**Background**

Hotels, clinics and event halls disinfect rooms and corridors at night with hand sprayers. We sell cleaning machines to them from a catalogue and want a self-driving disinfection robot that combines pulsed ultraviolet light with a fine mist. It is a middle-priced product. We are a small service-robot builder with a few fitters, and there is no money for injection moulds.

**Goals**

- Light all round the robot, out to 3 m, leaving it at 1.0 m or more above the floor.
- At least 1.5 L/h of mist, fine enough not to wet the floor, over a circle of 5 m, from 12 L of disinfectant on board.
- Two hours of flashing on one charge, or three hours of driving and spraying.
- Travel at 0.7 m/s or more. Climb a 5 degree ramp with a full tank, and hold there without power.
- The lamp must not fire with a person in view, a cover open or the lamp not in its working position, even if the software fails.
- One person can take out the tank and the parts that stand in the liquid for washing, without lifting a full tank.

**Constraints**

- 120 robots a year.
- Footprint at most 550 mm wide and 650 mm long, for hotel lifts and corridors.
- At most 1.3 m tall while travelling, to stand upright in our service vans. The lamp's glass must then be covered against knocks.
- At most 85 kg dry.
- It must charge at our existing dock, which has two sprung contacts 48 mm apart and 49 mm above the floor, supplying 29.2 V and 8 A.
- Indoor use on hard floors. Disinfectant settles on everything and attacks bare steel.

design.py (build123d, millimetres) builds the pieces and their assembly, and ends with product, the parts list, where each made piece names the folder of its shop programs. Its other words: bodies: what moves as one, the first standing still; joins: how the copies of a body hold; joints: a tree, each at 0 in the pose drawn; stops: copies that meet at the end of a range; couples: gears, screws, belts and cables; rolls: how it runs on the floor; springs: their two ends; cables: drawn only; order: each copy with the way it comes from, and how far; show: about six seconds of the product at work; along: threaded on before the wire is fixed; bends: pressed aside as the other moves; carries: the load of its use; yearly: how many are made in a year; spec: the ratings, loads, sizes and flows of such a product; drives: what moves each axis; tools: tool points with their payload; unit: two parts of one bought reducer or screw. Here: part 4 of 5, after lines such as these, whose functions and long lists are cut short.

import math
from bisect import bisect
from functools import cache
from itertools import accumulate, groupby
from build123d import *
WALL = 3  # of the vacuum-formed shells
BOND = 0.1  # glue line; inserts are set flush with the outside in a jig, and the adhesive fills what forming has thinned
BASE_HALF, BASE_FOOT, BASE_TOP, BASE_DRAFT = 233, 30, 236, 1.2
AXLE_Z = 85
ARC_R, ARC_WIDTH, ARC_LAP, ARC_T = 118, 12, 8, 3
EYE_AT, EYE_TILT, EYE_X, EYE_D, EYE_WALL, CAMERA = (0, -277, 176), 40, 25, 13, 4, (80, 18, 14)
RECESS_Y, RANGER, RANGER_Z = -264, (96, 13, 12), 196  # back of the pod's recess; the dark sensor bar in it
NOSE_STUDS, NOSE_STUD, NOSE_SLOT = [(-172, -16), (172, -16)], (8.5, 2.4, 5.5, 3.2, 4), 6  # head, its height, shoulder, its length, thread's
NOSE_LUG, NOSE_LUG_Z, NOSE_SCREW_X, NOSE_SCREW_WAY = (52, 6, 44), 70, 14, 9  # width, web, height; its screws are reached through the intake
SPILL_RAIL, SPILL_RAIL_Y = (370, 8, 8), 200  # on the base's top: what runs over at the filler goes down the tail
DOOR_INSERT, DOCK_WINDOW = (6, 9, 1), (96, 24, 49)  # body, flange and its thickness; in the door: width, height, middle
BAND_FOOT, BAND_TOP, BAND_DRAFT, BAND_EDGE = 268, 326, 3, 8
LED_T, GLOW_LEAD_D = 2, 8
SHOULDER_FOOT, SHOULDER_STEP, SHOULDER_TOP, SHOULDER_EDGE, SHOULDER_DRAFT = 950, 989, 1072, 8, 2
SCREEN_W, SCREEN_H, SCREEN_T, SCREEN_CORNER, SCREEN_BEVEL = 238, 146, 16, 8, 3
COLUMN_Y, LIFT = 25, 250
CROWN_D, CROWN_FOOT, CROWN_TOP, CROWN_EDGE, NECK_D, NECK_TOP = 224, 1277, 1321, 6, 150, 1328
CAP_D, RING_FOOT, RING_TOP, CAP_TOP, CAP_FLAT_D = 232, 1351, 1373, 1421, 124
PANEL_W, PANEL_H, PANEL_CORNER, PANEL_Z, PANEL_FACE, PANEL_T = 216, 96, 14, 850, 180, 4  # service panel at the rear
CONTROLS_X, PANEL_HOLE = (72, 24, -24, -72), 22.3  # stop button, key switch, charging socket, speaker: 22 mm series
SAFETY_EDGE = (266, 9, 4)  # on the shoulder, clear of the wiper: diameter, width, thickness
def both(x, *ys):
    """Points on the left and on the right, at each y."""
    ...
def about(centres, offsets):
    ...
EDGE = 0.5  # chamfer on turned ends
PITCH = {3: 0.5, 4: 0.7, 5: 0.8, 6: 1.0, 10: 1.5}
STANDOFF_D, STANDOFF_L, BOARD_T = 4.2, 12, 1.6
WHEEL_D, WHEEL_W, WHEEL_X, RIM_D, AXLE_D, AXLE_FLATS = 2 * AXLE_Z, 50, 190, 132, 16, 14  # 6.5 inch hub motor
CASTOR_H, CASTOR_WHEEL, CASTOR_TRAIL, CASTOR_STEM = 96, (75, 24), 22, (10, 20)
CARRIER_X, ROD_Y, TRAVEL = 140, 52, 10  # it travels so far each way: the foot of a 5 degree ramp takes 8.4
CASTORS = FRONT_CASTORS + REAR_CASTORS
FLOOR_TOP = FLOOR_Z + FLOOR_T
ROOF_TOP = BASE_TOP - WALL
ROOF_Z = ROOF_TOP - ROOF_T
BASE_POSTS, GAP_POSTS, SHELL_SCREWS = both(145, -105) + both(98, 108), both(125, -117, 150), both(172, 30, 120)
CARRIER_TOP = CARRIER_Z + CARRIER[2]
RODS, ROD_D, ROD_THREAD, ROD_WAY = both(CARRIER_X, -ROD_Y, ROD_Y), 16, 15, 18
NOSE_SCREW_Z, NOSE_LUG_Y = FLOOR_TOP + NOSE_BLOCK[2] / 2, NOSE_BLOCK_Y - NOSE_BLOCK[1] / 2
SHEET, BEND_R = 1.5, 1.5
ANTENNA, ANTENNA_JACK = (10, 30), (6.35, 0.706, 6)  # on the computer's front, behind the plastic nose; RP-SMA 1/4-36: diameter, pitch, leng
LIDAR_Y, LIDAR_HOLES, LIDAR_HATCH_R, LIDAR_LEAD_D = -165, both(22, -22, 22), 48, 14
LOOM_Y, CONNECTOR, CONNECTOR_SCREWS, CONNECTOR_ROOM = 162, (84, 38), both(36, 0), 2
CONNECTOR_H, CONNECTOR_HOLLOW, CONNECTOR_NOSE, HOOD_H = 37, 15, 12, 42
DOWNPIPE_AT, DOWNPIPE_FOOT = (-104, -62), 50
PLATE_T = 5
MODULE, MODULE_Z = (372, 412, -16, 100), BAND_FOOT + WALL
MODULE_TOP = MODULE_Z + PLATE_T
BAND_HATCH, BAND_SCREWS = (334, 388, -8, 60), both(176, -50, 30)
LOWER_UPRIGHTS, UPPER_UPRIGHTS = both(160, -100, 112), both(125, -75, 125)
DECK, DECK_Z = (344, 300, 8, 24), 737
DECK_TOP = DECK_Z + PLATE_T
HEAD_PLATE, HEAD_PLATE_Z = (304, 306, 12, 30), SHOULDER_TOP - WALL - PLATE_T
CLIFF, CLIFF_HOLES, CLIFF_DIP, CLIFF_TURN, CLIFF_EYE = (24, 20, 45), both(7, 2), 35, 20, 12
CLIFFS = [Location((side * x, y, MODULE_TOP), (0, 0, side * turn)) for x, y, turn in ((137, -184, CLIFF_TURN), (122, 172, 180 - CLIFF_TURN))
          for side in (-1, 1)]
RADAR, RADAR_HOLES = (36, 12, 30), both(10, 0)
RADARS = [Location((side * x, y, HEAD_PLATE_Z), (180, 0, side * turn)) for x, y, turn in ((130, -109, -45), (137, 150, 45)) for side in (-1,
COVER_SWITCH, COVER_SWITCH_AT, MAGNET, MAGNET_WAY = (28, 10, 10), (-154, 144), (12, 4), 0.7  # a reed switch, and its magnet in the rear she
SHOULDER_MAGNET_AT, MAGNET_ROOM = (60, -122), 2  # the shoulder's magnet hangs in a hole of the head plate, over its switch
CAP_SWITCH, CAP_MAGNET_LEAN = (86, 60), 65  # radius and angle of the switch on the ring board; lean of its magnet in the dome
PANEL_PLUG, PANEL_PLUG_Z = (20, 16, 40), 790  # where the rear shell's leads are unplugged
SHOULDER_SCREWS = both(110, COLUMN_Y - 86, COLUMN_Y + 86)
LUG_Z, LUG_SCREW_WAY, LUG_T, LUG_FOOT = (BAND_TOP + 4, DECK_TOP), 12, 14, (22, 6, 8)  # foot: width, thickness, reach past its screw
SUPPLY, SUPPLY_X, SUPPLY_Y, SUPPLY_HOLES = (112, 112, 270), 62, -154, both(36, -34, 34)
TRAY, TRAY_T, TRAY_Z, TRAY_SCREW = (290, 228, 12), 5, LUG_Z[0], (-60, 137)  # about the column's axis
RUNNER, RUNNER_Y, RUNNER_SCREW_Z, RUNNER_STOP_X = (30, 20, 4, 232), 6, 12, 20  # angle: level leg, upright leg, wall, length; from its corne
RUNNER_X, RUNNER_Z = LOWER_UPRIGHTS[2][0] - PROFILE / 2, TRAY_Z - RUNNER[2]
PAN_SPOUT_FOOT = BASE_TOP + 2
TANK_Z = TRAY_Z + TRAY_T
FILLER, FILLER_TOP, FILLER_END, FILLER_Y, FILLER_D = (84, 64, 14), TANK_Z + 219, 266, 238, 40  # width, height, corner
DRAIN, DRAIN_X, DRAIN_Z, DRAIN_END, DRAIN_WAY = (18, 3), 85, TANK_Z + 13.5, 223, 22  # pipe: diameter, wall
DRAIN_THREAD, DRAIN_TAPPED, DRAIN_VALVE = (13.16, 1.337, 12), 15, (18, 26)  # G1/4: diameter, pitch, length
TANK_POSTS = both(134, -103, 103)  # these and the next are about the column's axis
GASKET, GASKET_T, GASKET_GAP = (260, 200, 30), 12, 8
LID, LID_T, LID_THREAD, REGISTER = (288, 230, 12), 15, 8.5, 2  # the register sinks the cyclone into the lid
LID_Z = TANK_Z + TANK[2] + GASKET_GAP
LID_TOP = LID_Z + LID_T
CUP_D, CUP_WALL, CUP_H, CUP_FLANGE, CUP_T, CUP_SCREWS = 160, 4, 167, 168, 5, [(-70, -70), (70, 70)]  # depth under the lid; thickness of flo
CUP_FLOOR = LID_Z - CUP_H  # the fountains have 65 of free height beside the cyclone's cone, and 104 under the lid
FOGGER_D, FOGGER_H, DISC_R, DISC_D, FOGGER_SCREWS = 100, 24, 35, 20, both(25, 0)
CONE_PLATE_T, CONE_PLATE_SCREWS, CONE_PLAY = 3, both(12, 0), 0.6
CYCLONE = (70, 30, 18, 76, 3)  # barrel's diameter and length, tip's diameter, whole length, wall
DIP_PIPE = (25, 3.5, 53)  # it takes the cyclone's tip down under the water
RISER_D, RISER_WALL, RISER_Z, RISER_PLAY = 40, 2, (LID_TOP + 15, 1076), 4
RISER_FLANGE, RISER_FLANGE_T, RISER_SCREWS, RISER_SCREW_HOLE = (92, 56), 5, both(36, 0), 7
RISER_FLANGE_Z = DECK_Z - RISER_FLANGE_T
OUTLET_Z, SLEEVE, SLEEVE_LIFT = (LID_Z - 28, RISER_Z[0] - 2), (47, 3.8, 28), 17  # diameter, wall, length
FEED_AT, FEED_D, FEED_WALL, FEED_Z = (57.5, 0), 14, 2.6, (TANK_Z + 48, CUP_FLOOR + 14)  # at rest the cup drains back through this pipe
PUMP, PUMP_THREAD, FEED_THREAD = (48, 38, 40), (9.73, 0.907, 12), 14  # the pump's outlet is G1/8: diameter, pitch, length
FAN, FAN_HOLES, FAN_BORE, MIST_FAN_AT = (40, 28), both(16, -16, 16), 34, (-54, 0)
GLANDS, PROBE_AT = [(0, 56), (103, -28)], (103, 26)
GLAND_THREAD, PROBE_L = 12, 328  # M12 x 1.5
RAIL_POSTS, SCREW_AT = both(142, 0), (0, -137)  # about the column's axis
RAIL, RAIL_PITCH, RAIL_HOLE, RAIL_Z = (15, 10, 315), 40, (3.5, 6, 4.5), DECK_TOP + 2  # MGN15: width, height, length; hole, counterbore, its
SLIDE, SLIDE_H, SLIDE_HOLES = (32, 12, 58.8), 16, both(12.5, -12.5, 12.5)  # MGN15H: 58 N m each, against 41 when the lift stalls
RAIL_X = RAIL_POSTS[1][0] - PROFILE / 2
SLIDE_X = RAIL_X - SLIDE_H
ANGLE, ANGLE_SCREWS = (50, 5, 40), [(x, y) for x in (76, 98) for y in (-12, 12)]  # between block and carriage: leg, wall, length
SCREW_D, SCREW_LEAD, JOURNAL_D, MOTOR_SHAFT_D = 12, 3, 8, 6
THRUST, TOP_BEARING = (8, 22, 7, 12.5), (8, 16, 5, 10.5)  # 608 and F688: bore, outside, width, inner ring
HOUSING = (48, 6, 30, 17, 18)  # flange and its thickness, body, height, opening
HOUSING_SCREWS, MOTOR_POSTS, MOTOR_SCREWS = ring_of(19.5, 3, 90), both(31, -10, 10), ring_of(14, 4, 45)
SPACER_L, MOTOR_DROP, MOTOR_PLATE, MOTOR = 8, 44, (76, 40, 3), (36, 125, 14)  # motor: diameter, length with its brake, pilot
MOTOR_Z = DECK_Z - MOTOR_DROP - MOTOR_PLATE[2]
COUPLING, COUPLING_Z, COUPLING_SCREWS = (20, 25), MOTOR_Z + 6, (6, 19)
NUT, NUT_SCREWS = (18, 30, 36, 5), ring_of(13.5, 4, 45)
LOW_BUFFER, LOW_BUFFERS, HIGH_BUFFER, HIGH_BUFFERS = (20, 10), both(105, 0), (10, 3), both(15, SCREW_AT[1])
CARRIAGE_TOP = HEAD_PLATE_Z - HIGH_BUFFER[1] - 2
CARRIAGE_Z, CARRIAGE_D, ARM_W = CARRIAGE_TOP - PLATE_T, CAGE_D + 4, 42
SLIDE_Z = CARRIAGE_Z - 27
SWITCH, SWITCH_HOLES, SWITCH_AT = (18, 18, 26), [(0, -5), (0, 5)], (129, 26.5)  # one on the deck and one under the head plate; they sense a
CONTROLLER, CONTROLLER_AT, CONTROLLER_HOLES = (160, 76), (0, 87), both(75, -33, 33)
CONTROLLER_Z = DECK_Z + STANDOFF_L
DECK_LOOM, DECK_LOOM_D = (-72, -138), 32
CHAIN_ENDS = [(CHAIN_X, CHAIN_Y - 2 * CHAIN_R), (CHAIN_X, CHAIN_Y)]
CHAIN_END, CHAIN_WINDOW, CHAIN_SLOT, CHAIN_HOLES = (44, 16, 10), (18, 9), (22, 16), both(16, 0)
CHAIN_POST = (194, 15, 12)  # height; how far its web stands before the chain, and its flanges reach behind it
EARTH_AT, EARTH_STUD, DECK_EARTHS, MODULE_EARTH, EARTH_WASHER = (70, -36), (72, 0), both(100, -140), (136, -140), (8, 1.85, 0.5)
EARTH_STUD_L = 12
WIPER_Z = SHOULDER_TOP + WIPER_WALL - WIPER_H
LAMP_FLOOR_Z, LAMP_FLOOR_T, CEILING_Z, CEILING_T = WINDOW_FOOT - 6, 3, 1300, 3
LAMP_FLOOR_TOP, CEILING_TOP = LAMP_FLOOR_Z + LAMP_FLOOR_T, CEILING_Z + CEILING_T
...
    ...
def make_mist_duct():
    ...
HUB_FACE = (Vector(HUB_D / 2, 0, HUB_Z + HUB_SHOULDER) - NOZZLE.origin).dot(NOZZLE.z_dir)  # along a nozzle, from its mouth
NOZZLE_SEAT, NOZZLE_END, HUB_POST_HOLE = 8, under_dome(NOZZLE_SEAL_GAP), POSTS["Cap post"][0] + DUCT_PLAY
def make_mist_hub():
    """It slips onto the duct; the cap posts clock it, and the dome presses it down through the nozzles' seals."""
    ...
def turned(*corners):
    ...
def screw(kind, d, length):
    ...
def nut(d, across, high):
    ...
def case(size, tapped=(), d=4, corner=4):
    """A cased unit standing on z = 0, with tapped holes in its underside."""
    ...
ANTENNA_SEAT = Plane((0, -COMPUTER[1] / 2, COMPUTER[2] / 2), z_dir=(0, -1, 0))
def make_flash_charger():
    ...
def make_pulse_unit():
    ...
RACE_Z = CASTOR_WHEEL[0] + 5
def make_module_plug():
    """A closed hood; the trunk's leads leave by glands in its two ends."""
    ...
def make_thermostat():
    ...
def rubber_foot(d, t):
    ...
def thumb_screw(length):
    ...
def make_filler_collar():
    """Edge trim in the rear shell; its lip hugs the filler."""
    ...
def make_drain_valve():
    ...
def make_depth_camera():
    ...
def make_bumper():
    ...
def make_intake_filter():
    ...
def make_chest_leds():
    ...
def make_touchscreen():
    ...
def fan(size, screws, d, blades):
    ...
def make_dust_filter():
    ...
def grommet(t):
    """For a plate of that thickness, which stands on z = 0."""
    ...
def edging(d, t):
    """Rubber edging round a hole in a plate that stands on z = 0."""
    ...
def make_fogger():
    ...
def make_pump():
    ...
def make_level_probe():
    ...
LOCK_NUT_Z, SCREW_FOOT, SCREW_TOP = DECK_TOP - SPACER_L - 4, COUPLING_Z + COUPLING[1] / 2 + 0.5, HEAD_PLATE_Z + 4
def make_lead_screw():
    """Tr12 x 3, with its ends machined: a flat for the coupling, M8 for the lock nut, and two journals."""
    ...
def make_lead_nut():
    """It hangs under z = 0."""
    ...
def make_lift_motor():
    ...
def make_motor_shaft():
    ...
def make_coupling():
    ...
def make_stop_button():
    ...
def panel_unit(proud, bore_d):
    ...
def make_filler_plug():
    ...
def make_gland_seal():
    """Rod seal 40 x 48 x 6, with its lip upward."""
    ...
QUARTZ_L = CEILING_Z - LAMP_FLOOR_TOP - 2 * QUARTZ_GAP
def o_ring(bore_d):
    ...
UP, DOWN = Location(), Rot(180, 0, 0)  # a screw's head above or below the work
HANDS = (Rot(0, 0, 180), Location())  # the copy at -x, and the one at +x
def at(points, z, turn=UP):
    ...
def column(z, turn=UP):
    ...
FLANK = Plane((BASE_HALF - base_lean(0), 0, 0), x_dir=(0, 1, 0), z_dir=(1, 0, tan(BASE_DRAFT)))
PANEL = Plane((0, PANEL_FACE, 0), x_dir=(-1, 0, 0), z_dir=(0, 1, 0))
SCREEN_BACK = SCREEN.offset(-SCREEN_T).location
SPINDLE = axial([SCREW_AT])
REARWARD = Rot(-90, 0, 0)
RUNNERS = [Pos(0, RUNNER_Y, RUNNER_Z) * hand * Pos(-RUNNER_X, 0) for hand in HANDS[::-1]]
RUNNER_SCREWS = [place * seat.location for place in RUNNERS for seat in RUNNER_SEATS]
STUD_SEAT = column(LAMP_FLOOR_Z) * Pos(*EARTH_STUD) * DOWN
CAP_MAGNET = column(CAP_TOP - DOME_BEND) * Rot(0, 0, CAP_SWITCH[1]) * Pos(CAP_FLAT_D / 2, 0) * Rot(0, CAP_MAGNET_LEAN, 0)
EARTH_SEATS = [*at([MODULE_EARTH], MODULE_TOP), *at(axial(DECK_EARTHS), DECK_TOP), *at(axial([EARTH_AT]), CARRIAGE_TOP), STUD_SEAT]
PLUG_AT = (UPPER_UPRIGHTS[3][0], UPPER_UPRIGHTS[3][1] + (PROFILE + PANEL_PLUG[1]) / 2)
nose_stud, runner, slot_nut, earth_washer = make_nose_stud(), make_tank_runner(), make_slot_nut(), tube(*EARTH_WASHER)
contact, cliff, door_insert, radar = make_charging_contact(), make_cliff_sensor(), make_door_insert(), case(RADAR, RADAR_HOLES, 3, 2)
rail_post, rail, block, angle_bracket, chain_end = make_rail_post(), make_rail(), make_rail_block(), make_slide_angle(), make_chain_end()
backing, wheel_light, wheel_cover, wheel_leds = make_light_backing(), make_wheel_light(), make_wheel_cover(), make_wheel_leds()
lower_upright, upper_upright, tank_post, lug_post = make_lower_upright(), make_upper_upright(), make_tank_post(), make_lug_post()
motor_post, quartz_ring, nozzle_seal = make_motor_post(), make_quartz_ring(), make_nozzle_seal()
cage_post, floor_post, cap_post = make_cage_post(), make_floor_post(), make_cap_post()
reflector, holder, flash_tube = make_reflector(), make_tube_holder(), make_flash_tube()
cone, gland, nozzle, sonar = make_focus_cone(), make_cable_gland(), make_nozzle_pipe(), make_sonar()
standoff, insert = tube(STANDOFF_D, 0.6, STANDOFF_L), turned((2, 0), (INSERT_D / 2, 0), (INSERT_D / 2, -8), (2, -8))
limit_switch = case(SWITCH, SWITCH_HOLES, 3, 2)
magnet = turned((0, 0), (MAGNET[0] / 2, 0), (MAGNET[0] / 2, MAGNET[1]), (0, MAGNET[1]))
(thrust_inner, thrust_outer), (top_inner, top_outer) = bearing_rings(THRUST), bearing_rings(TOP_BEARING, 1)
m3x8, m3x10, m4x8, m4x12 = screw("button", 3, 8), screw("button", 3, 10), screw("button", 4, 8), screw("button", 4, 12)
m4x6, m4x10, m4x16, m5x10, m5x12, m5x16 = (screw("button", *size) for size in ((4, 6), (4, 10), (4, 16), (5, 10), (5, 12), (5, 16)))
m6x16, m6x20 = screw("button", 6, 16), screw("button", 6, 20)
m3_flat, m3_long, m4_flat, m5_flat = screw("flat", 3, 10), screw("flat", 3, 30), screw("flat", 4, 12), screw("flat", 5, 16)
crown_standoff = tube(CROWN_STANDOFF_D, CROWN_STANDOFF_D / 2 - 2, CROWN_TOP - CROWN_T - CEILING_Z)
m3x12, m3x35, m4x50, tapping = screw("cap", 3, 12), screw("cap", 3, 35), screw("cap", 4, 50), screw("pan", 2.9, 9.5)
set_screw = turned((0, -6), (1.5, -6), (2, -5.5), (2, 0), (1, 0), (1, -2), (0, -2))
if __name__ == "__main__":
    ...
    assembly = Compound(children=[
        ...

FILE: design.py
        *[p * m3x8 for p in at(about([(0, LIDAR_Y)], LIDAR_HOLES), ROOF_Z, DOWN)],  # Lidar screw
        Location() * make_base_shell(),  # Base shell-1
        Pos(0, SPILL_RAIL_Y, BASE_TOP) * case(SPILL_RAIL, corner=1),  # Spill rail-1
        Location() * make_base_nose(),  # Base nose-1
        Location() * make_nose_lug(),  # Nose lug-1
        *[p * m4x16 for p in at(both(NOSE_SCREW_X, NOSE_LUG_Y - NOSE_LUG[1]), NOSE_SCREW_Z, Rot(90, 0, 0))],  # Nose screw
        *[hand * FLANK.offset(-WALL - BOND - ARC_T).location * backing for hand in HANDS],  # Light backing
        *[hand * FLANK.offset(-WALL - BOND).location * wheel_light for hand in HANDS],  # Wheel light
        *[hand * FLANK.offset(-WALL - BOND).location * wheel_cover for hand in HANDS],  # Wheel cover
        *[hand * FLANK.offset(-WALL - BOND - ARC_T - LED_T).location * wheel_leds for hand in HANDS],  # Wheel LED strip
        Location() * make_sensor_pod(),  # Sensor pod-1
        EYES.offset(-EYE_WALL).location * make_depth_camera(),  # Depth camera-1
        *[plane.location * sonar for plane in SONAR_SEATS],  # Ultrasonic sensor
        Pos(0, RECESS_Y + RANGER[2] - 1, RANGER_Z) * FRONT.location * case(RANGER, corner=3),  # Obstacle sensor-1
        Location() * make_bumper(),  # Bumper strip-1
        Location() * make_intake_filter(),  # Intake filter-1
        *[p * m4x8 for p in at(SHELL_SCREWS, BASE_TOP)],  # Base shell screw
        *[plane.location * door_insert for plane in DOOR_SEATS],  # Door insert
        Location() * make_battery_door(),  # Battery door-1
        *[plane.offset(WALL + BOND).location * m4x8 for plane in DOOR_SEATS],  # Door screw

        Pos(0, 0, MODULE_Z) * make_module_plate(),  # Module plate-1
        Pos(0, LOOM_Y, ROOF_TOP + CONNECTOR_H) * make_module_plug(),  # Module plug-1
        *[p * m4x50 for p in at(SOCKET_SCREWS, ROOF_TOP + CONNECTOR_H + HOOD_H)],  # Plug screw
        Pos(0, 0, MODULE_TOP) * make_drip_pan(),  # Drip pan-1
        Pos(*DOWNPIPE_AT, PAN_SPOUT_FOOT) * make_pan_spout(),  # Pan spout-1
        *[seat * earth_washer for seat in EARTH_SEATS],  # Earth washer
        *[seat * Pos(0, 0, EARTH_WASHER[2]) * m4x6 for seat in EARTH_SEATS[:4]],  # Earth screw
        *[p * m6x16 for p in at(GAP_POSTS, MODULE_TOP)],  # Module screw
        Location() * make_waist_band(),  # Waist band-1
        *[p * m4x8 for p in at(BAND_SCREWS, BAND_FOOT, DOWN)],  # Band screw
        *[p * lower_upright for p in at(LOWER_UPRIGHTS, MODULE_TOP)],  # Lower upright
        *[place * cliff for place in CLIFFS],  # Cliff sensor
        *[p * m3x10 for p in at(CLIFF_SCREWS, MODULE_Z, DOWN)],  # Cliff sensor screw
        *[p * lug_post for p in at(LUG_POSTS, MODULE_TOP)],  # Lug post
        *[p * lug_post for p in at(axial([TRAY_SCREW]), MODULE_TOP)],  # Tray post
        *[place * runner for place in RUNNERS],  # Tank runner
        *[seat * Pos(0, 0, -RUNNER[2]) * Rot(0, 0, 90) * slot_nut for seat in RUNNER_SCREWS],  # Slot nut
        *[seat * screw("flat", 4, 8) for seat in RUNNER_SCREWS],  # Runner screw
        *[p * screw("cap", 4, 6) for p in at(both(RUNNER_X - RUNNER_STOP_X, RUNNER_STOP_Y), TRAY_Z)],  # Tray stop screw
        Pos(UNITS["charger"][1]) * make_flash_charger(),  # Flash charger-1
        Pos(UNITS["pulse unit"][1]) * make_pulse_unit(),  # Pulse unit-1
        *[p * m5x16 for p in at(PLATE_SCREWS, MODULE_Z, DOWN)],  # Plate screw
        column(TRAY_Z) * make_tank_tray(),  # Tank tray-1
        *[p * thumb_screw(16) for p in at(axial([TRAY_SCREW]), TANK_Z)],  # Tray thumb screw
        *[p * tank_post for p in at(axial(TANK_POSTS), TANK_Z)],  # Tank post
        *[p * m5_flat for p in at(axial(TANK_POSTS), TRAY_Z, DOWN)],  # Tank post screw
        column(TANK_Z) * make_tank(),  # Tank-1
        Pos(DRAIN_X, DRAIN_END, DRAIN_Z) * Rot(90, 0, 0) * make_drain_pipe(),  # Drain pipe-1
        Pos(DRAIN_X, DRAIN_END, DRAIN_Z) * REARWARD * make_drain_valve(),  # Drain valve-1
        Pos(0, FILLER_Y, FILLER_TOP) * make_filler_plug(),  # Filler plug-1
        column(LID_Z - (GASKET_GAP + GASKET_T) / 2) * make_lid_gasket(),  # Lid gasket-1
        column(LID_Z) * make_tank_lid(),  # Tank lid-1
        *[p * thumb_screw(25) for p in at(axial(TANK_POSTS), LID_TOP)],  # Lid thumb screw
        column(OUTLET_Z[0]) * make_outlet_pipe(),  # Outlet pipe-1
        column(LID_TOP) * tube(*SLEEVE),  # Riser sleeve-1
        column(RISER_Z[0]) * make_riser(),  # Riser-1
        column(RISER_FLANGE_Z) * make_riser_flange(),  # Riser flange-1
        *[p * m5x10 for p in at(axial(RISER_SCREWS), RISER_FLANGE_Z, DOWN)],  # Riser screw
        column(LID_Z + REGISTER) * make_cyclone(),  # Cyclone-1
        column(LID_Z + REGISTER - CYCLONE[3] - DIP_PIPE[2]) * make_dip_pipe(),  # Dip pipe-1
        column(CUP_FLOOR) * make_atomising_cup(),  # Atomising cup-1
        column(CUP_FLOOR - CUP_T) * make_cup_floor(),  # Cup floor-1
        column(LID_Z - CUP_T) * make_cup_flange(),  # Cup flange-1
        *[p * thumb_screw(12) for p in at(axial(CUP_SCREWS), LID_Z - CUP_T, DOWN)],  # Cup thumb screw
        *[p * m4x12 for p in at(axial(FOGGER_SCREWS), CUP_FLOOR - CUP_T, DOWN)],  # Fogger screw
        column(CUP_FLOOR) * make_fogger(),  # Ultrasonic fogger-1
        *[p * cone for p in at(axial(DISCS), CUP_FLOOR + FOGGER_H)],  # Focus cone
        column(CUP_FLOOR + FOGGER_H) * make_cone_plate(),  # Cone plate-1
        *[p * m4x12 for p in at(axial(CONE_PLATE_SCREWS), CUP_FLOOR + FOGGER_H + CONE_PLATE_T)],  # Cone plate screw
        column(FEED_Z[0]) * Pos(*FEED_AT) * make_feed_pipe(),  # Feed pipe-1
        column(FEED_Z[0] - PUMP[2]) * Pos(*FEED_AT) * make_pump(),  # Pump-1
        *[p * gland for p in at(axial(GLANDS), LID_TOP)],  # Cable gland
        column(LID_TOP) * Pos(*PROBE_AT) * make_level_probe(),  # Level probe-1
        column(LID_TOP) * Pos(*MIST_FAN_AT) * fan(FAN, FAN_HOLES, 3, 5),  # Mist fan-1
        *[p * m3x35 for p in at(axial(about([MIST_FAN_AT], FAN_HOLES)), LID_TOP + FAN[1])],  # Mist fan screw

        Pos(0, 0, DECK_Z) * make_lift_deck(),  # Lift deck-1
        column(DECK_Z) * Pos(*DECK_LOOM) * edging(DECK_LOOM_D, PLATE_T),  # Deck grommet-1
        *[p * m5x16 for p in at(LOWER_UPRIGHTS, DECK_TOP)],  # Deck screw
        *[p * upper_upright for p in at(UPPER_UPRIGHTS, DECK_TOP)],  # Upper upright
        *[column(DECK_TOP) * hand * Pos(RAIL_POSTS[1]) * rail_post for hand in HANDS],  # Rail post
        *[column(0) * hand * Pos(RAIL_X, 0) * rail for hand in HANDS],  # Lift rail
        *[column(SLIDE_Z) * hand * Pos(RAIL_X, 0) * block for hand in HANDS],  # Rail block
        *[column(z) * hand * Pos(RAIL_X - RAIL[1] + RAIL_HOLE[2], 0) * Rot(0, -90, 0) * m3x12 for hand in HANDS for z in RAIL_SCREW_Z],  # Rail screw
        *[p * m5x16 for p in at(HEAD_PLATE_SCREWS, DECK_Z, DOWN)],  # Upright screw
        *[p * rubber_foot(*LOW_BUFFER) for p in at(axial(LOW_BUFFERS), DECK_TOP, DOWN)],  # Low buffer
        *[p * rubber_foot(*HIGH_BUFFER) for p in at(axial(HIGH_BUFFERS), HEAD_PLATE_Z)],  # High buffer
        *[p * standoff for p in at(axial(about([CONTROLLER_AT], CONTROLLER_HOLES)), DECK_Z)],  # Deck standoff
        column(CONTROLLER_Z) * Pos(*CONTROLLER_AT) * make_trunk_board(),  # Trunk board-1
        *[p * m3x8 for p in at(axial(about([CONTROLLER_AT], CONTROLLER_HOLES)), CONTROLLER_Z + BOARD_T)],  # Trunk board screw
        column(DECK_TOP) * Pos(*CONTROLLER_AT) * make_board_cover(),  # Board cover-1
        column(DECK_TOP) * Pos(*CHAIN_ENDS[0]) * make_chain_post(),  # Chain post-1
        *[p * m4x6 for p in at(DECK_BRACKETS, DECK_TOP + SHEET)],  # Deck bracket screw
        *[column(z) * Pos(*place) * chain_end for place, z in zip(CHAIN_ENDS, (DECK_TOP + CHAIN_POST[0] - SHEET, CARRIAGE_Z))],  # Chain end
        *[p * m4x10 for p in at(DECK_BRACKETS[4:], DECK_TOP + CHAIN_POST[0]) + at(axial(CHAIN_SCREWS), CARRIAGE_TOP)],  # Chain screw
        Pos(*COVER_SWITCH_AT, DECK_TOP) * Rot(0, 0, 45) * case(COVER_SWITCH, corner=2),  # Cover switch-1
        Pos(*PLUG_AT, PANEL_PLUG_Z) * case(PANEL_PLUG, corner=2),  # Panel plug-1
        Pos(*SPINDLE[0], DECK_TOP) * make_bearing_housing(),  # Bearing housing-1
        *[p * m3x10 for p in at(about(SPINDLE, HOUSING_SCREWS), DECK_TOP + HOUSING[1])],  # Housing screw
        *[Pos(*SPINDLE[0], DECK_TOP + k * THRUST[2]) * thrust_inner for k in (0, 1)],  # Foot bearing inner ring
        *[Pos(*SPINDLE[0], DECK_TOP + k * THRUST[2]) * thrust_outer for k in (0, 1)],  # Foot bearing outer ring
        Pos(*SPINDLE[0]) * make_lead_screw(),  # Lead screw-1
        Pos(*SPINDLE[0], CARRIAGE_Z) * make_lead_nut(),  # Lead nut-1
        Pos(*SPINDLE[0], DECK_TOP - SPACER_L) * make_bearing_spacer(),  # Bearing spacer-1
        Pos(*SPINDLE[0], LOCK_NUT_Z) * nut(8, 13, 4),  # Lock nut, thread lock-1
        Pos(*SPINDLE[0], COUPLING_Z) * make_coupling(),  # Coupling-1
        *[Pos(*SPINDLE[0], COUPLING_Z + z) * SIDE.offset(MOTOR_SHAFT_D / 2 + 5.5).location * set_screw for z in COUPLING_SCREWS],  # Coupling screw, thread lock
        *[p * motor_post for p in at(about(SPINDLE, MOTOR_POSTS), DECK_Z - MOTOR_DROP)],  # Motor post
        *[p * m4x12 for p in at(about(SPINDLE, MOTOR_POSTS), DECK_TOP) + at(about(SPINDLE, MOTOR_POSTS), MOTOR_Z, DOWN)],  # Motor post screw
        Pos(*SPINDLE[0], MOTOR_Z) * make_motor_plate(),  # Motor plate-1
        Pos(*SPINDLE[0], MOTOR_Z) * make_lift_motor(),  # Lift motor-1
        Pos(*SPINDLE[0], MOTOR_Z) * make_motor_shaft(),  # Lift motor shaft-1
        *[p * m3x8 for p in at(about(SPINDLE, MOTOR_SCREWS), MOTOR_Z + MOTOR_PLATE[2])],  # Motor screw
        column(DECK_TOP) * Pos(*SWITCH_AT) * limit_switch,  # Limit switch-1
        *[p * m3x10 for p in at(SWITCH_SCREWS, DECK_Z, DOWN)],  # Low switch screw
        Pos(0, 0, HEAD_PLATE_Z) * make_head_plate(),  # Head plate-1
        *[p * m5_flat for p in at(HEAD_PLATE_SCREWS, HEAD_PLATE_Z + PLATE_T)],  # Head plate screw
        column(HEAD_PLATE_Z) * Pos(*SWITCH_AT) * DOWN * limit_switch,  # Limit switch-2
        *[p * m3_flat for p in at(SWITCH_SCREWS, HEAD_PLATE_Z + PLATE_T)],  # High switch screw
        *[place * radar for place in RADARS],  # Presence radar
        *[p * m3_flat for p in at(RADAR_SCREWS, HEAD_PLATE_Z + PLATE_T)],  # Radar screw
        Pos(*SHOULDER_MAGNET_AT, HEAD_PLATE_Z) * DOWN * case(COVER_SWITCH, corner=2),  # Cover switch-2
        Pos(*SPINDLE[0], HEAD_PLATE_Z) * top_inner,  # Top bearing inner ring-1
        Pos(*SPINDLE[0], HEAD_PLATE_Z) * top_outer,  # Top bearing outer ring-1

        column(CARRIAGE_Z) * make_carriage(),  # Carriage-1
        *[column(CARRIAGE_Z) * hand * Pos(SLIDE_X, 0) * Rot(0, 180, 0) * angle_bracket for hand in HANDS],  # Slide angle

        *[p * m4x10 for p in at(axial(ANGLE_THREADS), CARRIAGE_Z - ANGLE[1], DOWN)],  # Angle screw, thread lock
        *[column(SLIDE_Z + z) * hand * Pos(SLIDE_X - ANGLE[1], y) * Rot(0, -90, 0) * m3x8 for hand in HANDS for y, z in SLIDE_HOLES],  # Slide screw, thread lock
        *[p * m4x12 for p in at(about(SPINDLE, NUT_SCREWS), CARRIAGE_Z - NUT[3], DOWN)],  # Lead nut screw, thread lock
        column(CARRIAGE_TOP) * make_gland_seal(),  # Gland seal-1
        column(CARRIAGE_TOP) * make_mist_gland(),  # Mist gland-1
        *[p * m4x16 for p in at(axial(GLAND_SCREWS), CARRIAGE_TOP + GLAND[1])],  # Gland screw
        column(DUCT_Z[0]) * make_mist_duct(),  # Mist duct-1
        column(CARRIAGE_Z - BLOWER[1]) * Pos(*AIR_AT) * fan(BLOWER, BLOWER_HOLES, 4, 7),  # Lamp fan-1
        column(CARRIAGE_Z - BLOWER[1] - DUST_FILTER_T) * Pos(*AIR_AT) * make_dust_filter(),  # Dust filter-1
        *[p * m4x50 for p in at(axial(BLOWER_SCREWS), CARRIAGE_Z - BLOWER[1] - DUST_FILTER_T, DOWN)],  # Lamp fan screw
        column(CARRIAGE_Z) * Pos(*BLOWER_LEAD) * grommet(PLATE_T),  # Carriage grommet-1
        column(LAMP_FLOOR_Z) * Pos(*TRIGGER_AT) * DOWN * case(TRIGGER, TRIGGER_HOLES),  # Trigger unit-1
        *[p * m4x10 for p in at(axial(about([TRIGGER_AT], TRIGGER_HOLES)), LAMP_FLOOR_TOP)],  # Trigger screw
        *[p * cage_post for p in at(axial(CAGE_POSTS), CARRIAGE_TOP)],  # Cage post
        *[p * floor_post for p in at(axial(FLOOR_POSTS), CARRIAGE_TOP)],  # Floor post
        *[p * m4_flat for p in at(axial(CARRIAGE_SCREWS), CARRIAGE_Z, DOWN)],  # Carriage screw
        column(LAMP_FLOOR_Z) * make_lamp_floor(),  # Lamp floor-1
        *[p * m4x12 for p in at(axial(FLOOR_POSTS), LAMP_FLOOR_TOP)],  # Lamp floor screw, thread lock
        *[p * grommet(LAMP_FLOOR_T) for p in at(axial(HEAD_LEADS + TRIGGER_LEADS), LAMP_FLOOR_Z)],  # Floor grommet
        STUD_SEAT * Pos(0, 0, -LAMP_FLOOR_T) * turned((0, 0), (2, 0), (2, EARTH_STUD_L - EDGE), (2 - EDGE, EARTH_STUD_L), (0, EARTH_STUD_L)),  # Earth stud-1
        STUD_SEAT * Pos(0, 0, EARTH_WASHER[2]) * nut(4, 7, 3.2),  # Earth nut-1
        *[column(LAMP_FLOOR_TOP, Rot(0, 0, angle)) * reflector for angle in FACING],  # Reflector
        *[p * holder for p in at(axial(TUBES), LAMP_FLOOR_Z) + at(axial(TUBES), CEILING_TOP, DOWN)],  # Tube holder
        *[p * flash_tube for p in at(axial(TUBES), LAMP_FLOOR_Z + HOLDER_SOCKET[0])],  # Flash tube
        *[column(z) * quartz_ring for z in (LAMP_FLOOR_TOP, CEILING_Z - QUARTZ_RING[2])],  # Quartz ring
        column(LAMP_FLOOR_TOP + QUARTZ_GAP) * tube(*QUARTZ, QUARTZ_L),  # Quartz window-1
        column(CARRIAGE_TOP) * make_cage(),  # Cage-1
        column(CARRIAGE_TOP) * make_cage_collar(),  # Cage collar-1
        column(CEILING_Z) * make_lamp_ceiling(),  # Lamp ceiling-1
        *[p * cap_post for p in at(axial(CAP_POSTS), CEILING_TOP)],  # Cap post
        *[p * m4x12 for p in at(axial(CAP_POSTS), CEILING_Z, DOWN) + at(axial(CAGE_POSTS), CEILING_TOP)],  # Ceiling screw, thread lock
        *[p * grommet(CEILING_T) for p in at(axial(HEAD_LEADS), CEILING_Z)],  # Ceiling grommet
        column(CEILING_TOP) * Pos(*THERMOSTAT_AT) * make_thermostat(),  # Thermostat-1
        column(CEILING_Z) * Pos(*THERMOSTAT_AT) * DOWN * nut(4, 7, 3.2),  # Thermostat nut-1
        *[p * crown_standoff for p in at(axial(CROWN_SCREWS), CEILING_Z)],  # Crown standoff
        column(CROWN_FOOT) * make_crown(),  # Crown-1
        column(CROWN_TOP) * make_cap_dish(),  # Cap dish-1
        *[p * m4x12 for p in at(axial(CROWN_SCREWS), CROWN_TOP + WALL)],  # Crown screw
        column(RING_BOARD_Z) * make_ring_board(),  # Ring board-1
        *[p * tapping for p in at(axial(RING_SCREWS), RING_BOARD_Z + BOARD_T)],  # Ring board screw
        column(RING_BOARD_Z + BOARD_T) * Rot(0, 0, CAP_SWITCH[1]) * Pos(CAP_SWITCH[0], 0, COVER_SWITCH[0] / 2) * Rot(0, 90, 0) * case(COVER_SWITCH, corner=2),  # Cover switch-3
        column(HUB_Z) * make_mist_hub(),  # Mist hub-1
        *[column(0) * plane.offset(HUB_FACE - NOZZLE_SEAT).location * nozzle for plane in nozzle_seats(0)],  # Nozzle pipe
        column(HUB_Z + HUB_GROOVE[1] + HUB_GROOVE[2] / 2) * o_ring(int(DUCT_TURNED)),  # Hub O-ring-1
        *[column(0) * plane.offset(-NOZZLE_SEAL_BITE).location * nozzle_seal for plane in nozzle_seats(0, NOZZLE_END)],  # Nozzle seal
        column(RING_FOOT) * make_cap_light_ring(),  # Cap light ring-1
        column(RING_TOP) * make_cap_dome(),  # Cap dome-1
        *[p * m4x12 for p in at(axial(CAP_POSTS), CAP_TOP)],  # Dome screw

        Location() * make_front_shell(),  # Front shell-1
        Location() * make_left_vent(),  # Left vent-1
        Location() * make_right_vent(),  # Right vent-1
        Location() * make_scoop(),  # Scoop-1
        SCOOP.offset(LED_T).location * make_chest_light(),  # Chest light-1
        SCOOP.location * make_chest_leds(),  # Chest LED module-1
        Location() * make_lower_left_lug(),  # Lower left lug-1
        Location() * make_upper_left_lug(),  # Upper left lug-1
        Location() * make_lower_right_lug(),  # Lower right lug-1
        Location() * make_upper_right_lug(),  # Upper right lug-1
        *[plane.offset(-WALL - 0.6).location * insert for plane in SEAM_SEATS],  # Lug insert
        *[p * m5x12 for p in at(LUG_POSTS, LUG_Z[0] + LUG_FOOT[1]) + at(DECK_LUGS, LUG_Z[1] + LUG_FOOT[1])],  # Lug screw
        Location() * make_rear_shell(),  # Rear shell-1
        *[plane.location * m4x12 for plane in SEAM_SEATS],  # Rear shell screw
        Location() * make_service_panel(),  # Service panel-1
        Pos(CONTROLS_X[0], 0, PANEL_Z) * PANEL.location * make_stop_button(),  # Emergency stop button-1
        Pos(CONTROLS_X[1], 0, PANEL_Z) * PANEL.location * panel_unit(8, 4),  # Key switch-1
        Pos(CONTROLS_X[2], 0, PANEL_Z) * PANEL.location * panel_unit(4, 15),  # Charging socket-1
        Pos(CONTROLS_X[3], 0, PANEL_Z) * PANEL.location * panel_unit(5, 18),  # Speaker-1
        *[Pos(x, 0, PANEL_Z) * PANEL.offset(-PANEL_T - 4).location * nut(22, 25, 4) for x in CONTROLS_X],  # Panel nut
        Location() * make_filler_collar(),  # Filler collar-1
        MAGNET_SEAT.offset(-WALL - 2 * BOND - MAGNET[1]).location * magnet,  # Cover magnet-1
        Pos(*SHOULDER_MAGNET_AT, SHOULDER_TOP - WALL - MAGNET[1]) * magnet,  # Cover magnet-2
        CAP_MAGNET * Pos(0, 0, DOME_BEND - WALL - 4 * BOND - MAGNET[1]) * magnet,  # Cover magnet-3
        Location() * make_shoulder(),  # Shoulder-1
        column(SHOULDER_TOP) * make_shoulder_rim(),  # Shoulder rim-1
        column(SHOULDER_TOP) * tube(*SAFETY_EDGE),  # Safety edge-1
        column(WIPER_Z) * make_wiper(),  # Wiper-1
        *[p * m4x8 for p in at(SHOULDER_SCREWS, SHOULDER_TOP)],  # Shoulder screw
        SCREEN_BACK * make_screen_housing(),  # Screen housing-1
        *[SCREEN_BACK * p * insert for p in at(SCREEN_SCREWS, 0, DOWN)],  # Screen insert
        *[SCREEN_BACK * p * m4x10 for p in at(SCREEN_SCREWS, -WALL, DOWN)],  # Screen screw
        SCREEN_BACK * Pos(0, 0, LEDGE_Z) * make_screen_tape(),  # Screen tape-1
        SCREEN.offset(GLASS_PROUD - GLASS[2]).location * make_touchscreen(),  # Touchscreen-1
        SCREEN.offset(GLASS_PROUD - DISPLAY[2]).location * case(DISPLAY, corner=0.5),  # Touchscreen display-1
        SCREEN_BACK * Pos(0, -SCREEN_H / 2, PRESENCE_Z) * Rot(90, 0, 0) * case(PRESENCE, corner=5),  # Presence sensor-1
    ])


# ---------------------------------------------------------------- the product
def made(material, finish, *names, folder=None):
    return {name: {"folder": folder or name.lower().replace(" ", "_"), "material": material, "finish": finish} for name in names}


def bought(name, what, finish, material, grams, **more):
    return {name: {"bought": what, "finish": finish, "material": material, "grams": grams, **more}}


def standard(what, *names, **more):
    return {name: {"bought": what, **more} for name in names}


def tapped(points, d, z0, z1):
    return [{"male": False, "d": d, "pitch": PITCH[d], "from": [x, y, z0], "to": [x, y, z1]} for x, y in points]


def threaded(d, pitch, z0, z1, male=True):
    return [{"male": male, "d": d, "pitch": pitch, "from": [0, 0, z0], "to": [0, 0, z1]}]


def each(name, last, first=1):
    return [f"{name}-{k}" for k in range(first, last + 1)]


def one(*names):
    return [f"{name}-1" for name in names]


STEEL, SHEET_ALU, ALU = "mild steel S235", "aluminium 5052-H32", "aluminium 6061-T6"
WHITE, BLACK, NATURAL = "#f1f0ec paint", "#1b1b20 paint", "#e6e6dc plastic"
HUB_MOTOR = ("6.5 inch brushless hub motor 24 V 150 W, 5 N m rated, 12 N m peak, with spring-applied brake 6 N m (24 V 10 W to release), "
             "Hall sensors, 4096-count encoder and solid tyre")
CASTOR, GUIDE = "swivel stem castor M10 x 20, 75 mm polyurethane wheel, 60 kg", "stainless profile rail guide MGN15H, 315 long"
GEARMOTOR = ("geared DC motor 24 V 20 W, 10:1, 400 rpm, 0.4 N m, with spring-applied brake 0.1 N m on the motor's shaft, Hall encoder and "
             "suppression capacitors")
LEAD_SCREW, TOUCHSCREEN = "stainless lead screw Tr12 x 3 with machined ends and flanged bronze nut", "10.1 inch touchscreen with USB hub, 24 V 6 W"
TOP_BEARING_NAME = "stainless flanged ball bearing SF688ZZ"
LAMP_SCREW, CEILING_SCREW, CASTOR_STEM_NAME, CLAMP_SCREW, FLOOR_SCREW, BRIDGE_SCREW, ANGLE_SCREW, SLIDE_SCREW, COUPLING_SCREW, NUT_SCREW, LOCK_NUT = (
    f"{name}, thread lock" for name in ("Lamp floor screw", "Ceiling screw", "Castor stem", "Axle clamp screw", "Floor screw", "Bridge screw",
                                        "Angle screw", "Slide screw", "Coupling screw", "Lead nut screw", "Lock nut"))
STAINLESS_SCREW = {"material": "stainless steel 316", "finish": "stainless steel"}
BRASS_SCREW = {"material": "brass", "finish": "nickel"}

PIECES = {
    **made(STEEL, BLACK, "Floor plate", "Castor bridge", "Castor arm", "Roof plate", "Module plate"),
    **made("spring steel", "zinc steel", "Wheel spring"),
    **made(STEEL, "zinc steel", "Axle clamp", "Battery stop", "Battery bridge", "Board bracket", "Board cover", "Chain post"),
    **made("stainless steel 303", "stainless steel", "Cage post", "Cap post", "Bearing spacer"),
    **made("stainless steel 316", "stainless steel", "Mist duct", "Mist gland"),
    **made(ALU, "aluminium", "Base post", "Bridge post", "Castor post", "Tank post", "Lug post", "Motor post", "Floor post", "Rail post",
           "Wheel carrier", "Nose block", "Bearing housing", "Slide angle"),
    **made(ALU, "aluminium", "Tray post", folder="lug_post"),
    **made(ALU, "black anodised aluminium", "Gap post", "Tank runner"),
    **made(SHEET_ALU, "aluminium", "Lift deck", "Head plate", "Motor plate", "Carriage", "Lamp ceiling", "Tank tray"),
    **made(SHEET_ALU, WHITE, "Cage", "Lamp floor"),
    **made("aluminium 6063-T6", "aluminium", "Lower upright", "Upper upright"),
    **made("aluminium 1050-H14", "polished aluminium", "Reflector"),
    **made("brass C260", "nickel", "Charging contact"),
    **made("PP", NATURAL, "Tank lid", "Atomising cup", "Cup floor", "Cup flange", "Cyclone", "Dip pipe", "Focus cone", "Cone plate", "Riser",
           "Riser flange", "Outlet pipe", "Feed pipe", "Mist hub"),
    **made("PVC", "black plastic", "Downpipe", "Pan spout"),
    **made("PP", "dark grey plastic", "Nozzle pipe"),
    **made("HDPE", "#dfe6e4 plastic", "Tank", "Drain pipe"),
    "Wiper": {"folder": "wiper", "material": "rubber EPDM", "finish": "black rubber", "flexible": True},
    **made("rubber EPDM", "black rubber", "Wheel buffer"),
    **made("TPU", "#d9b23a plastic", "Bump stop"),
    **made("foam", "grey rubber", "Lid gasket", "Battery pad", "Screen tape", "Quartz ring", "Nozzle seal"),
    **made("FR4", "green", "Power board", "Trunk board"),
    **made("FR4", "white", "Ring board"),
    **made("ABS", WHITE, "Base shell", "Base nose", "Battery door", "Wheel cover", "Front shell", "Rear shell", "Crown", "Cap dish", "Cap dome"),
    **made("ABS", BLACK, "Waist band", "Shoulder", "Left vent", "Right vent"),
    **made("ABS", "#77738c paint", "Scoop"),
    **made("ABS", "#55555c paint", "Service panel"),
    **made("ABS", "#b9bcc2 paint", "Screen housing"),
    **made("ABS", "white plastic", "Lower left lug", "Upper left lug", "Lower right lug", "Upper right lug"),
    **made("ABS", "black plastic", "Contact block", "Nose lug", "Drip pan", "Cage collar"),
    **made("resin", WHITE, "Sensor pod"),
    **made("PETG", BLACK, "Shoulder rim"),
    **made("PETG", "#cfe9ff plastic", "Cap light ring"),
    **made("acrylic", "#8fe3ff plastic", "Wheel light"),
    **made("acrylic", "#e9e2ff plastic", "Chest light"),
    **made("acrylic", "clear", "Light backing"),

    **bought("Hub motor stator", HUB_MOTOR, "steel", "steel", 1900), **bought("Hub motor rotor", HUB_MOTOR, "aluminium", "aluminium", 1200),
    **bought("Tyre", HUB_MOTOR, "black rubber", "rubber", 500),
    **bought(CASTOR_STEM_NAME, CASTOR, "zinc steel", "steel", 90, threads=threaded(10, 1.5, CASTOR_H + CASTOR_STEM[1], CASTOR_H)),
    **bought("Castor fork", CASTOR, "zinc steel", "steel", 110), **bought("Castor wheel", CASTOR, "grey plastic", "polyurethane", 110),
    **bought("Guide rod", "hardened, ground and chromed guide shaft 16 h6 x 160, tapped M6 at both ends", "chrome", "hardened shaft steel", 245,
             threads=threaded(6, 1, 0, ROD_THREAD, False) + threaded(6, 1, ROOF_Z - FLOOR_TOP, ROOF_Z - FLOOR_TOP - ROD_THREAD, False)),
    **bought("Ball bushing", "sealed stainless linear ball bushing LM16LUU, 16 x 28 x 70", "stainless steel", "stainless steel 420", 145),
    **bought("Nose stud", "slotted shoulder screw DIN 923 M4", "black steel", "steel", 2, threads=threaded(4, 0.7, 0, -NOSE_STUD[4])),
    **bought("Spill rail", "self-adhesive EPDM strip 8 x 8, 370 long", "black rubber", "rubber EPDM", 25),
    **bought("Module socket", "sealed panel socket IP65 with gasket, eight power contacts 16 A and 24 signal contacts, keyed", "black plastic",
             "PA6-GF30", 110, threads=tapped(CONNECTOR_SCREWS, 4, 0, 12) + tapped(CONNECTOR_SCREWS, 4, CONNECTOR_H, CONNECTOR_H - 12)),
    **bought("Module plug", "hooded plug IP65, eight power contacts 16 A and 24 signal contacts, keyed", "black plastic", "PA6-GF30", 130),
    **bought("Slot nut", "T-slot nut M4 for slot 6", "zinc steel", "steel", 3, threads=threaded(4, 0.7, -0.4, -5.2, False)),
    **bought("Riser sleeve", "silicone hose coupler for 40 mm pipe, 28 long", "white rubber", "silicone", 16),
    **bought("Earth washer", "serrated lock washer DIN 6798 A 4.3", "stainless steel", "stainless spring steel 301", 0.1),
    **bought("Thermostat", "bimetal thermostat with M4 stud, normally closed, opens at 70 C, 48 V 1 A", "aluminium", "aluminium", 6,
             threads=threaded(4, 0.7, 0, -THERMOSTAT[2])),
    **bought("Battery", "lithium iron phosphate battery 25.6 V 30 Ah, 768 Wh, with protection board, thermistor and RS485 charge gauge",
             "#27508f plastic", "plastic", 7000),
    **bought("Wheel driver", "two-channel hub motor servo driver 24 V, 15 A rated and 30 A peak a channel, CAN, with stop input and two brake outputs",
             "black anodised aluminium", "aluminium", 450),
    **bought("Navigation computer", "fanless navigation computer 24 V 20 W with inertial sensor, Wi-Fi, CAN, RS485, 24 V inputs and speaker output",
             "dark grey paint", "aluminium", 800,
             threads=[{"male": True, "d": ANTENNA_JACK[0], "pitch": ANTENNA_JACK[1], "from": list(ANTENNA_SEAT.origin),
                       "to": list(ANTENNA_SEAT.offset(ANTENNA_JACK[2]).origin)}]),
    **bought("Wi-Fi antenna", "screw-on Wi-Fi stub antenna 2.4 and 5 GHz, RP-SMA, 10 x 30", "black plastic", "plastic", 5,
             threads=threaded(*ANTENNA_JACK[:2], 0, ANTENNA_JACK[2] + 1, False)),
    **bought("Door insert", "flanged brass insert M4 for plastic sheet", "brass", "brass", 1, threads=threaded(4, 0.7, 0, -WALL - BOND - DOOR_INSERT[2], False)),
    **{name: {"bought": f"stainless knurled thumb screw DIN 464 M5 x {length}", "grams": 15, "threads": threaded(5, 0.8, 0, -length), **STAINLESS_SCREW}
       for name, length in (("Bracket thumb screw", 8), ("Driver thumb screw", 8), ("Computer thumb screw", 8), ("Cup thumb screw", 12),
                            ("Tray thumb screw", 16), ("Lid thumb screw", 25))},
    **bought("Lidar", "2D lidar scanner, 10 m, 5 V 2 W", "black plastic", "plastic", 110, threads=tapped(LIDAR_HOLES, 3, 0, 9)),
    **bought("Depth camera", "stereo depth camera module, USB, 5 V 1.5 W", "black plastic", "plastic", 35),
    **bought("Obstacle sensor", "time-of-flight sensor bar behind a dark window, RS485, 5 V 1 W", "#3a3634 plastic", "plastic", 20),
    **bought("Intake filter", "self-adhesive strip of open-cell filter foam, 26 x 3", "black rubber", "foam", 2),
    **bought("Ultrasonic sensor", "flanged ultrasonic sensor, 16 mm, RS485, 5 V", "white plastic", "plastic", 8),
    **bought("Bumper strip", "self-adhesive rubber safety edge switch, 22 x 7, normally closed", "black rubber", "rubber", 90),
    **bought("Wheel LED strip", "self-adhesive LED arc 24 V 2 W", "white plastic", "plastic", 12),
    **bought("Chest LED module", "self-adhesive U-shaped LED strip 24 V 2 W", "white plastic", "plastic", 12),
    **bought("Flash charger", "capacitor charging supply, 24 V in, 2 kV 250 W out, with 24 V enable input", "aluminium", "aluminium", 3600,
             threads=tapped(SUPPLY_HOLES, 5, 0, 15)),
    **bought("Pulse unit", "flash pulse unit, 50 uF 2 kV, 100 J, with bleed resistor, and a dump relay that empties it when its 24 V enable drops",
             "grey paint", "steel", 5200, threads=tapped(SUPPLY_HOLES, 5, 0, 15)),
    **bought("Trigger unit", "potted trigger module for xenon tubes, with six external trigger coils 12 kV and through terminals",
             "black plastic", "plastic", 90, threads=tapped(TRIGGER_HOLES, 4, 0, 12)),
    **bought("Flash tube", "xenon flash tube, ozone-free doped quartz, 10 x 191, with trigger wire and its lead", "clear", "glass", 18),
    **bought("Tube holder", "PTFE screw-in flash tube holder M20 x 1, 10 kV, with sprung contact and insulated plug", "white plastic", "PTFE", 16,
             threads=threaded(*HOLDER_THREAD[:2], 0, HOLDER_THREAD[2])),
    **bought("Quartz window", "fused quartz tube 200 x 3, 188 long", "clear", "glass", 770),
    **bought("Ultrasonic fogger", "six-disc ultrasonic fogger, 1.7 MHz, 24 V 120 W, 2 L/h, with dry-run cut-out", "stainless steel",
             "stainless steel 316", 650, threads=tapped(FOGGER_SCREWS, 4, 0, 12) + tapped(CONE_PLATE_SCREWS, 4, FOGGER_H, FOGGER_H - 12)),
    **bought("Pump", "submersible brushless pump 24 V 5 W, 120 L/h at 0.3 m, outlet G1/8", "black plastic", "PP", 90,
             threads=threaded(*PUMP_THREAD[:2], PUMP[2] + PUMP_THREAD[2], PUMP[2])),
    **bought("Level probe", "sheathed liquid level probe, M12, 5 V", "white plastic", "PP", 40, threads=threaded(GLAND_THREAD, 1.5, 0, -LID_T)),
    **bought("Mist fan", "potted fan 40 x 28, 24 V 5 W, 20 m3/h at 150 Pa", "black plastic", "plastic", 45),
    **bought("Lamp fan", "axial fan 60 x 38, 24 V 12 W, 50 m3/h at 170 Pa, with tacho output", "black plastic", "plastic", 130),
    **bought("Dust filter", "fan filter frame 60 x 6 with washable foam pad", "black plastic", "plastic", 8),
    **bought("Floor grommet", "silicone grommet, 8 mm hole, 3 mm plate", "white rubber", "silicone", 0.3),
    **bought("Ceiling grommet", "silicone grommet, 8 mm hole, 3 mm plate", "white rubber", "silicone", 0.3),
    **bought("Carriage grommet", "silicone grommet, 8 mm hole, 5 mm plate", "white rubber", "silicone", 0.4),
    **bought("Deck grommet", "grommet, 32 mm hole, 5 mm plate", "black rubber", "rubber", 4),
    **bought("Filler collar", "EPDM edge trim with sealing lip, for a 3 mm panel", "black rubber", "rubber EPDM", 12),
    **bought("Drain valve", "self-closing hose coupling G1/4, PP with EPDM seals", "white plastic", "PP", 10,
             threads=threaded(*DRAIN_THREAD[:2], 0, -DRAIN_THREAD[2])),
    **bought("Gland seal", "rod lip seal 40 x 48 x 6", "brown rubber", "rubber FKM", 4),
    **bought("Cliff sensor", "time-of-flight cliff sensor, 1 m, 100 Hz, RS485 looped through, 5 V", "black plastic", "plastic", 20,
             threads=tapped(CLIFF_HOLES, 3, 0, 9)),
    **bought("Presence radar", "24 GHz presence radar, 120 degrees, 8 m, 24 V 1 W, with a contact that is closed while nobody is seen", "black plastic",
             "plastic", 20, threads=tapped(RADAR_HOLES, 3, 0, 9)),
    **bought("Cover switch", "self-adhesive reed switch, 24 V 0.5 A, closed within 20 mm of its magnet", "white plastic", "plastic", 4),
    **bought("Safety edge", "self-adhesive ribbon safety edge ring 266 x 9 x 4, trips at 20 N, normally closed, 24 V", "black rubber", "rubber", 30),
    **bought("Panel plug", "twelve-pole plug and socket with self-adhesive foot, 30 V 10 A", "black plastic", "plastic", 20),
    **bought("Speaker", "panel loudspeaker, 22 mm, 8 ohm 2 W", "black plastic", "plastic", 20, threads=threaded(22, 1, 0, -16)),
    **bought("Chain end", "end link with strain relief, of a drag chain 15 x 24, radius 38", "black plastic", "PA6", 30,
             threads=tapped(CHAIN_HOLES, 4, 0, -CHAIN_END[2])),
    **bought("Lift motor", GEARMOTOR, "steel", "steel", 500, threads=tapped(MOTOR_SCREWS, 3, 0, -8)),
    **bought("Lift motor shaft", GEARMOTOR, "steel", "steel", 6),
    **bought("Lead screw", LEAD_SCREW, "stainless steel", "stainless steel 304", 240, threads=threaded(8, 1.25, LOCK_NUT_Z - 8, LOCK_NUT_Z + 7)),
    **bought("Lead nut", LEAD_SCREW, "bronze", "bronze", 60),
    **bought("Coupling", "shaft coupling 6 x 6, for set screws", "aluminium", "aluminium", 18,
             threads=[{"male": False, "d": 4, "pitch": 0.7, "from": [3, 0, z], "to": [10, 0, z]} for z in COUPLING_SCREWS]),
    **standard("ISO4026 M4x6", COUPLING_SCREW),
    **bought("Lift rail", GUIDE, "stainless steel", "stainless steel 420", 330),
    **bought("Rail block", GUIDE, "stainless steel", "stainless steel 420", 92,
             threads=[{"male": False, "d": 3, "pitch": 0.5, "from": [-SLIDE_H, y, z], "to": [4 - SLIDE_H, y, z]} for y, z in SLIDE_HOLES]),
    **bought("Top bearing inner ring", TOP_BEARING_NAME, "stainless steel", "stainless steel 420", 1),
    **bought("Top bearing outer ring", TOP_BEARING_NAME, "stainless steel", "stainless steel 420", 3),
    **bought("Limit switch", "inductive proximity limit switch 18 x 18, 5 mm on all metals, NPN, 24 V", "#e0a020 plastic", "plastic", 20,
             threads=tapped(SWITCH_HOLES, 3, 0, 9)),
    **bought("Emergency stop button", "latching emergency stop button, 22 mm, two normally closed contacts, 24 V 3 A", "red plastic", "plastic", 50,
             threads=threaded(22, 1, 0, -16)),
    **bought("Key switch", "key switch, 22 mm, 24 V 3 A", "chrome", "zinc", 45, threads=threaded(22, 1, 0, -16)),
    **bought("Charging socket", "charging socket, 22 mm, 30 V 10 A", "black plastic", "plastic", 25, threads=threaded(22, 1, 0, -16)),
    **bought("Panel nut", "panel nut M22 x 1", "black plastic", "plastic", 2, threads=threaded(22, 1, 0, 4, False)),
    **bought("Filler plug", "silicone stopper 40 mm with tether", "white rubber", "silicone", 20),
    **bought("Touchscreen", TOUCHSCREEN, "#0c0c14 plastic", "glass", 330),
    **bought("Touchscreen display", TOUCHSCREEN, "#6f7fe0 plastic", "glass", 130),
    **bought("Presence sensor", "presence sensor with status lamp, 5 V", "white plastic", "plastic", 4),
    **standard("BEARING 608", "Foot bearing inner ring", "Foot bearing outer ring", material="stainless steel 420", finish="stainless steel"),
    **standard("ISO4035 M8", LOCK_NUT),
    **standard("ISO10642 M3x30", "Contact screw", **BRASS_SCREW), **standard("ISO4032 M3", "Contact nut", **BRASS_SCREW),
    **standard("ISO4032 M4", "Earth nut", "Thermostat nut"), **standard("STUD M4x12", "Earth stud"),
    **standard("ISO7040 M10", "Castor nut"), **standard("MAGNET 12x4", "Cover magnet"),
    **standard("FOOT 20x10", "Low buffer"), **standard("FOOT 10x3", "High buffer"),
    **standard("ORING 49x2", "Hub O-ring", material="rubber FKM"),
    **standard("GLAND M12", "Cable gland"), **standard("STANDOFF M4x16", "Crown standoff"),
    **standard("STANDOFF M3x12", "Bracket standoff", "Deck standoff"),
    **standard("INSERT M4x8", "Lug insert", "Screen insert"), **standard("TAPPING 2.9x9.5", "Ring board screw"),
    **standard("ISO7380 M3x8", "Power board screw", "Trunk board screw", "Lidar screw", "Motor screw", SLIDE_SCREW),
    **standard("ISO7380 M3x10", "Housing screw", "Low switch screw", "Cliff sensor screw"),
    **standard("ISO4762 M3x12", "Rail screw"), **standard("ISO4762 M3x35", "Mist fan screw"), **standard("ISO4762 M4x50", "Lamp fan screw"),
    **standard("ISO4762 M4x6", "Tray stop screw"), **standard("ISO10642 M4x8", "Runner screw"),
    **standard("ISO10642 M3x10", "High switch screw", "Radar screw"),
    **standard("ISO7380 M4x6", "Bracket screw", "Deck bracket screw"),
    **standard("ISO7380 M4x8", "Door screw", "Band screw", "Shoulder screw"),
    **standard("ISO7380 M4x10", "Screen screw", "Block screw", "Chain screw", "Trigger screw", ANGLE_SCREW),
    **standard("ISO7380 M4x12", "Socket screw", "Motor post screw", "Crown screw", NUT_SCREW, LAMP_SCREW, CEILING_SCREW),
    **standard("ISO7380 M4x12", "Fogger screw", "Cone plate screw", "Dome screw", "Rear shell screw", **STAINLESS_SCREW),
    **standard("ISO7380 M4x16", "Gland screw", "Nose block screw", "Nose screw"),
    **standard("ISO10642 M4x12", "Carriage screw"), **standard("ISO10642 M5x16", "Head plate screw", "Tank post screw"),
    **standard("ISO7380 M5x12", "Lug screw"), **standard("ISO7380 M5x10", "Riser screw"),
    **standard("ISO7380 M5x16", "Plate screw", "Deck screw", "Upright screw"),
    **standard("ISO7380 M6x16", FLOOR_SCREW, BRIDGE_SCREW, "Gap post screw", "Module screw"), **standard("ISO7380 M6x20", CLAMP_SCREW),
    **standard("ISO7380 M6x16", "Roof screw", **STAINLESS_SCREW), **standard("ISO7380 M4x8", "Base shell screw", **STAINLESS_SCREW),
    **standard("ISO4762 M4x50", "Plug screw", **STAINLESS_SCREW), **standard("ISO7380 M4x6", "Earth screw", **STAINLESS_SCREW),
}

SIDES = ((1, "right", -1), (2, "left", 1))  # copy, the robot's own hand, sign of x
HEAD = [*one("Carriage", "Lead nut", "Gland seal", "Mist gland", "Mist duct", "Lamp fan", "Dust filter", "Carriage grommet", "Trigger unit", "Earth stud",
             "Earth nut", "Lamp floor", "Cage", "Cage collar", "Quartz window", "Lamp ceiling", "Thermostat", "Thermostat nut", "Crown", "Cap dish",
             "Ring board", "Mist hub", "Hub O-ring", "Cap light ring", "Cap dome"),
        "Chain end-2", *each("Chain screw", 4, 3), "Earth screw-4", *each("Earth washer", 5, 4), "Cover switch-3", "Cover magnet-3",
        *(copy for name, count in (("Rail block", 2), ("Slide angle", 2), (ANGLE_SCREW, 8), (SLIDE_SCREW, 8), (NUT_SCREW, 4), ("Gland screw", 3),
                                   ("Cage post", 3), ("Floor post", 3), ("Carriage screw", 6), ("Trigger screw", 2), (LAMP_SCREW, 3), ("Reflector", 6),
                                   ("Tube holder", 12), ("Flash tube", 6), ("Cap post", 3), (CEILING_SCREW, 6), ("Ring board screw", 4),
                                   ("Nozzle pipe", 6), ("Nozzle seal", 6), ("Dome screw", 3), ("Lamp fan screw", 4), ("Quartz ring", 2),
                                   ("Floor grommet", 9), ("Ceiling grommet", 3), ("Crown standoff", 3), ("Crown screw", 3))
          for copy in each(name, count))]
BODIES = {
    "chassis": ["Floor plate-1"],
    **{f"{hand} carrier": [f"Wheel carrier-{k}", f"Hub motor stator-{k}", f"Axle clamp-{k}", *each("Ball bushing", 2 * k, 2 * k - 1),
                           *each(CLAMP_SCREW, 4 * k, 4 * k - 3)] for k, hand, _ in SIDES},
    **{f"{hand} wheel": [f"Hub motor rotor-{k}", f"Tyre-{k}"] for k, hand, _ in SIDES},
    **{f"castor {part} {k}": [f"Castor {part}-{k}"] for part in ("fork", "wheel") for k in range(1, 5)},
    "lead screw": [*one("Lead screw", "Bearing spacer", LOCK_NUT, "Coupling", "Lift motor shaft", "Top bearing inner ring"),
                   *each("Foot bearing inner ring", 2), *each(COUPLING_SCREW, 2)],
    "lamp head": HEAD,
}
X, Y, Z = [1, 0, 0], [0, 1, 0], [0, 0, 1]
JOINTS = [
    *({"name": f"{hand} suspension", "type": "slide", "on": "chassis", "moves": f"{hand} carrier", "at": [side * CARRIER_X, -ROD_Y, CARRIER_TOP],
       "axis": Z, "range": [-TRAVEL, TRAVEL]} for _, hand, side in SIDES),
    *({"name": f"{hand} wheel", "type": "hinge", "on": f"{hand} carrier", "moves": f"{hand} wheel", "at": [side * WHEEL_X, 0, AXLE_Z], "axis": X}
      for _, hand, side in SIDES),
    *({"name": f"castor swivel {k}", "type": "hinge", "on": "chassis", "moves": f"castor fork {k}", "at": [x, y, RACE_Z + 3], "axis": Z}
      for k, (x, y) in enumerate(CASTORS, 1)),
    *({"name": f"castor wheel {k}", "type": "hinge", "on": f"castor fork {k}", "moves": f"castor wheel {k}",
       "at": [x, y + CASTOR_TRAIL, CASTOR_WHEEL[0] / 2], "axis": X} for k, (x, y) in enumerate(CASTORS, 1)),
    {"name": "lamp lift", "type": "slide", "on": "chassis", "moves": "lamp head", "at": [0, COLUMN_Y, CARRIAGE_Z], "axis": Z,
     "range": [-LIFT - 2, 2]},
    {"name": "lead screw", "type": "hinge", "on": "chassis", "moves": "lead screw", "at": [*SPINDLE[0], DECK_TOP], "axis": Z},
]
LUGS = [f"{level} {hand} lug-1" for hand in ("left", "right") for level in ("Lower", "Upper")]
NOSE_SONARS, TAIL_SONARS = (each("Ultrasonic sensor", 4)[k::2] for k in (0, 1))
JOINS = [
    *([f"Ball bushing-{k}", f"Wheel carrier-{(k + 1) // 2}", "glue"] for k in range(1, 5)),  # retaining compound
    *([f"Bump stop-{k}", f"Guide rod-{k}", "press"] for k in range(1, 5)),
    *([f"Hub motor stator-{k}", f"Axle clamp-{k}", "clamp"] for k in (1, 2)),
    *([copy, "Board bracket-1", "press"] for copy in each("Bracket standoff", 4)),
    *([copy, "Lift deck-1", "press"] for copy in each("Deck standoff", 4)),
    *([f"Light backing-{k}", other, "glue"] for k in (1, 2)
      for other in ("Base shell-1", f"Wheel light-{k}", f"Wheel cover-{k}", f"Wheel LED strip-{k}")),
    *([copy, "Base nose-1", "glue"] for copy in (*one("Sensor pod", "Bumper strip", "Intake filter", "Nose lug"), *NOSE_SONARS)),
    *([copy, "Base shell-1", "glue"] for copy in (*one("Spill rail", "Roof plate"), *TAIL_SONARS)),

    ["Downpipe-1", "Roof plate-1", "glue"], ["Drip pan-1", "Module plate-1", "glue"], ["Pan spout-1", "Drip pan-1", "glue"],
    ["Riser sleeve-1", "Outlet pipe-1", "press"], ["Cage collar-1", "Cage-1", "glue"], ["Earth stud-1", "Lamp floor-1", "press"],
    *([copy, "Sensor pod-1", "glue"] for copy in one("Depth camera", "Obstacle sensor")),
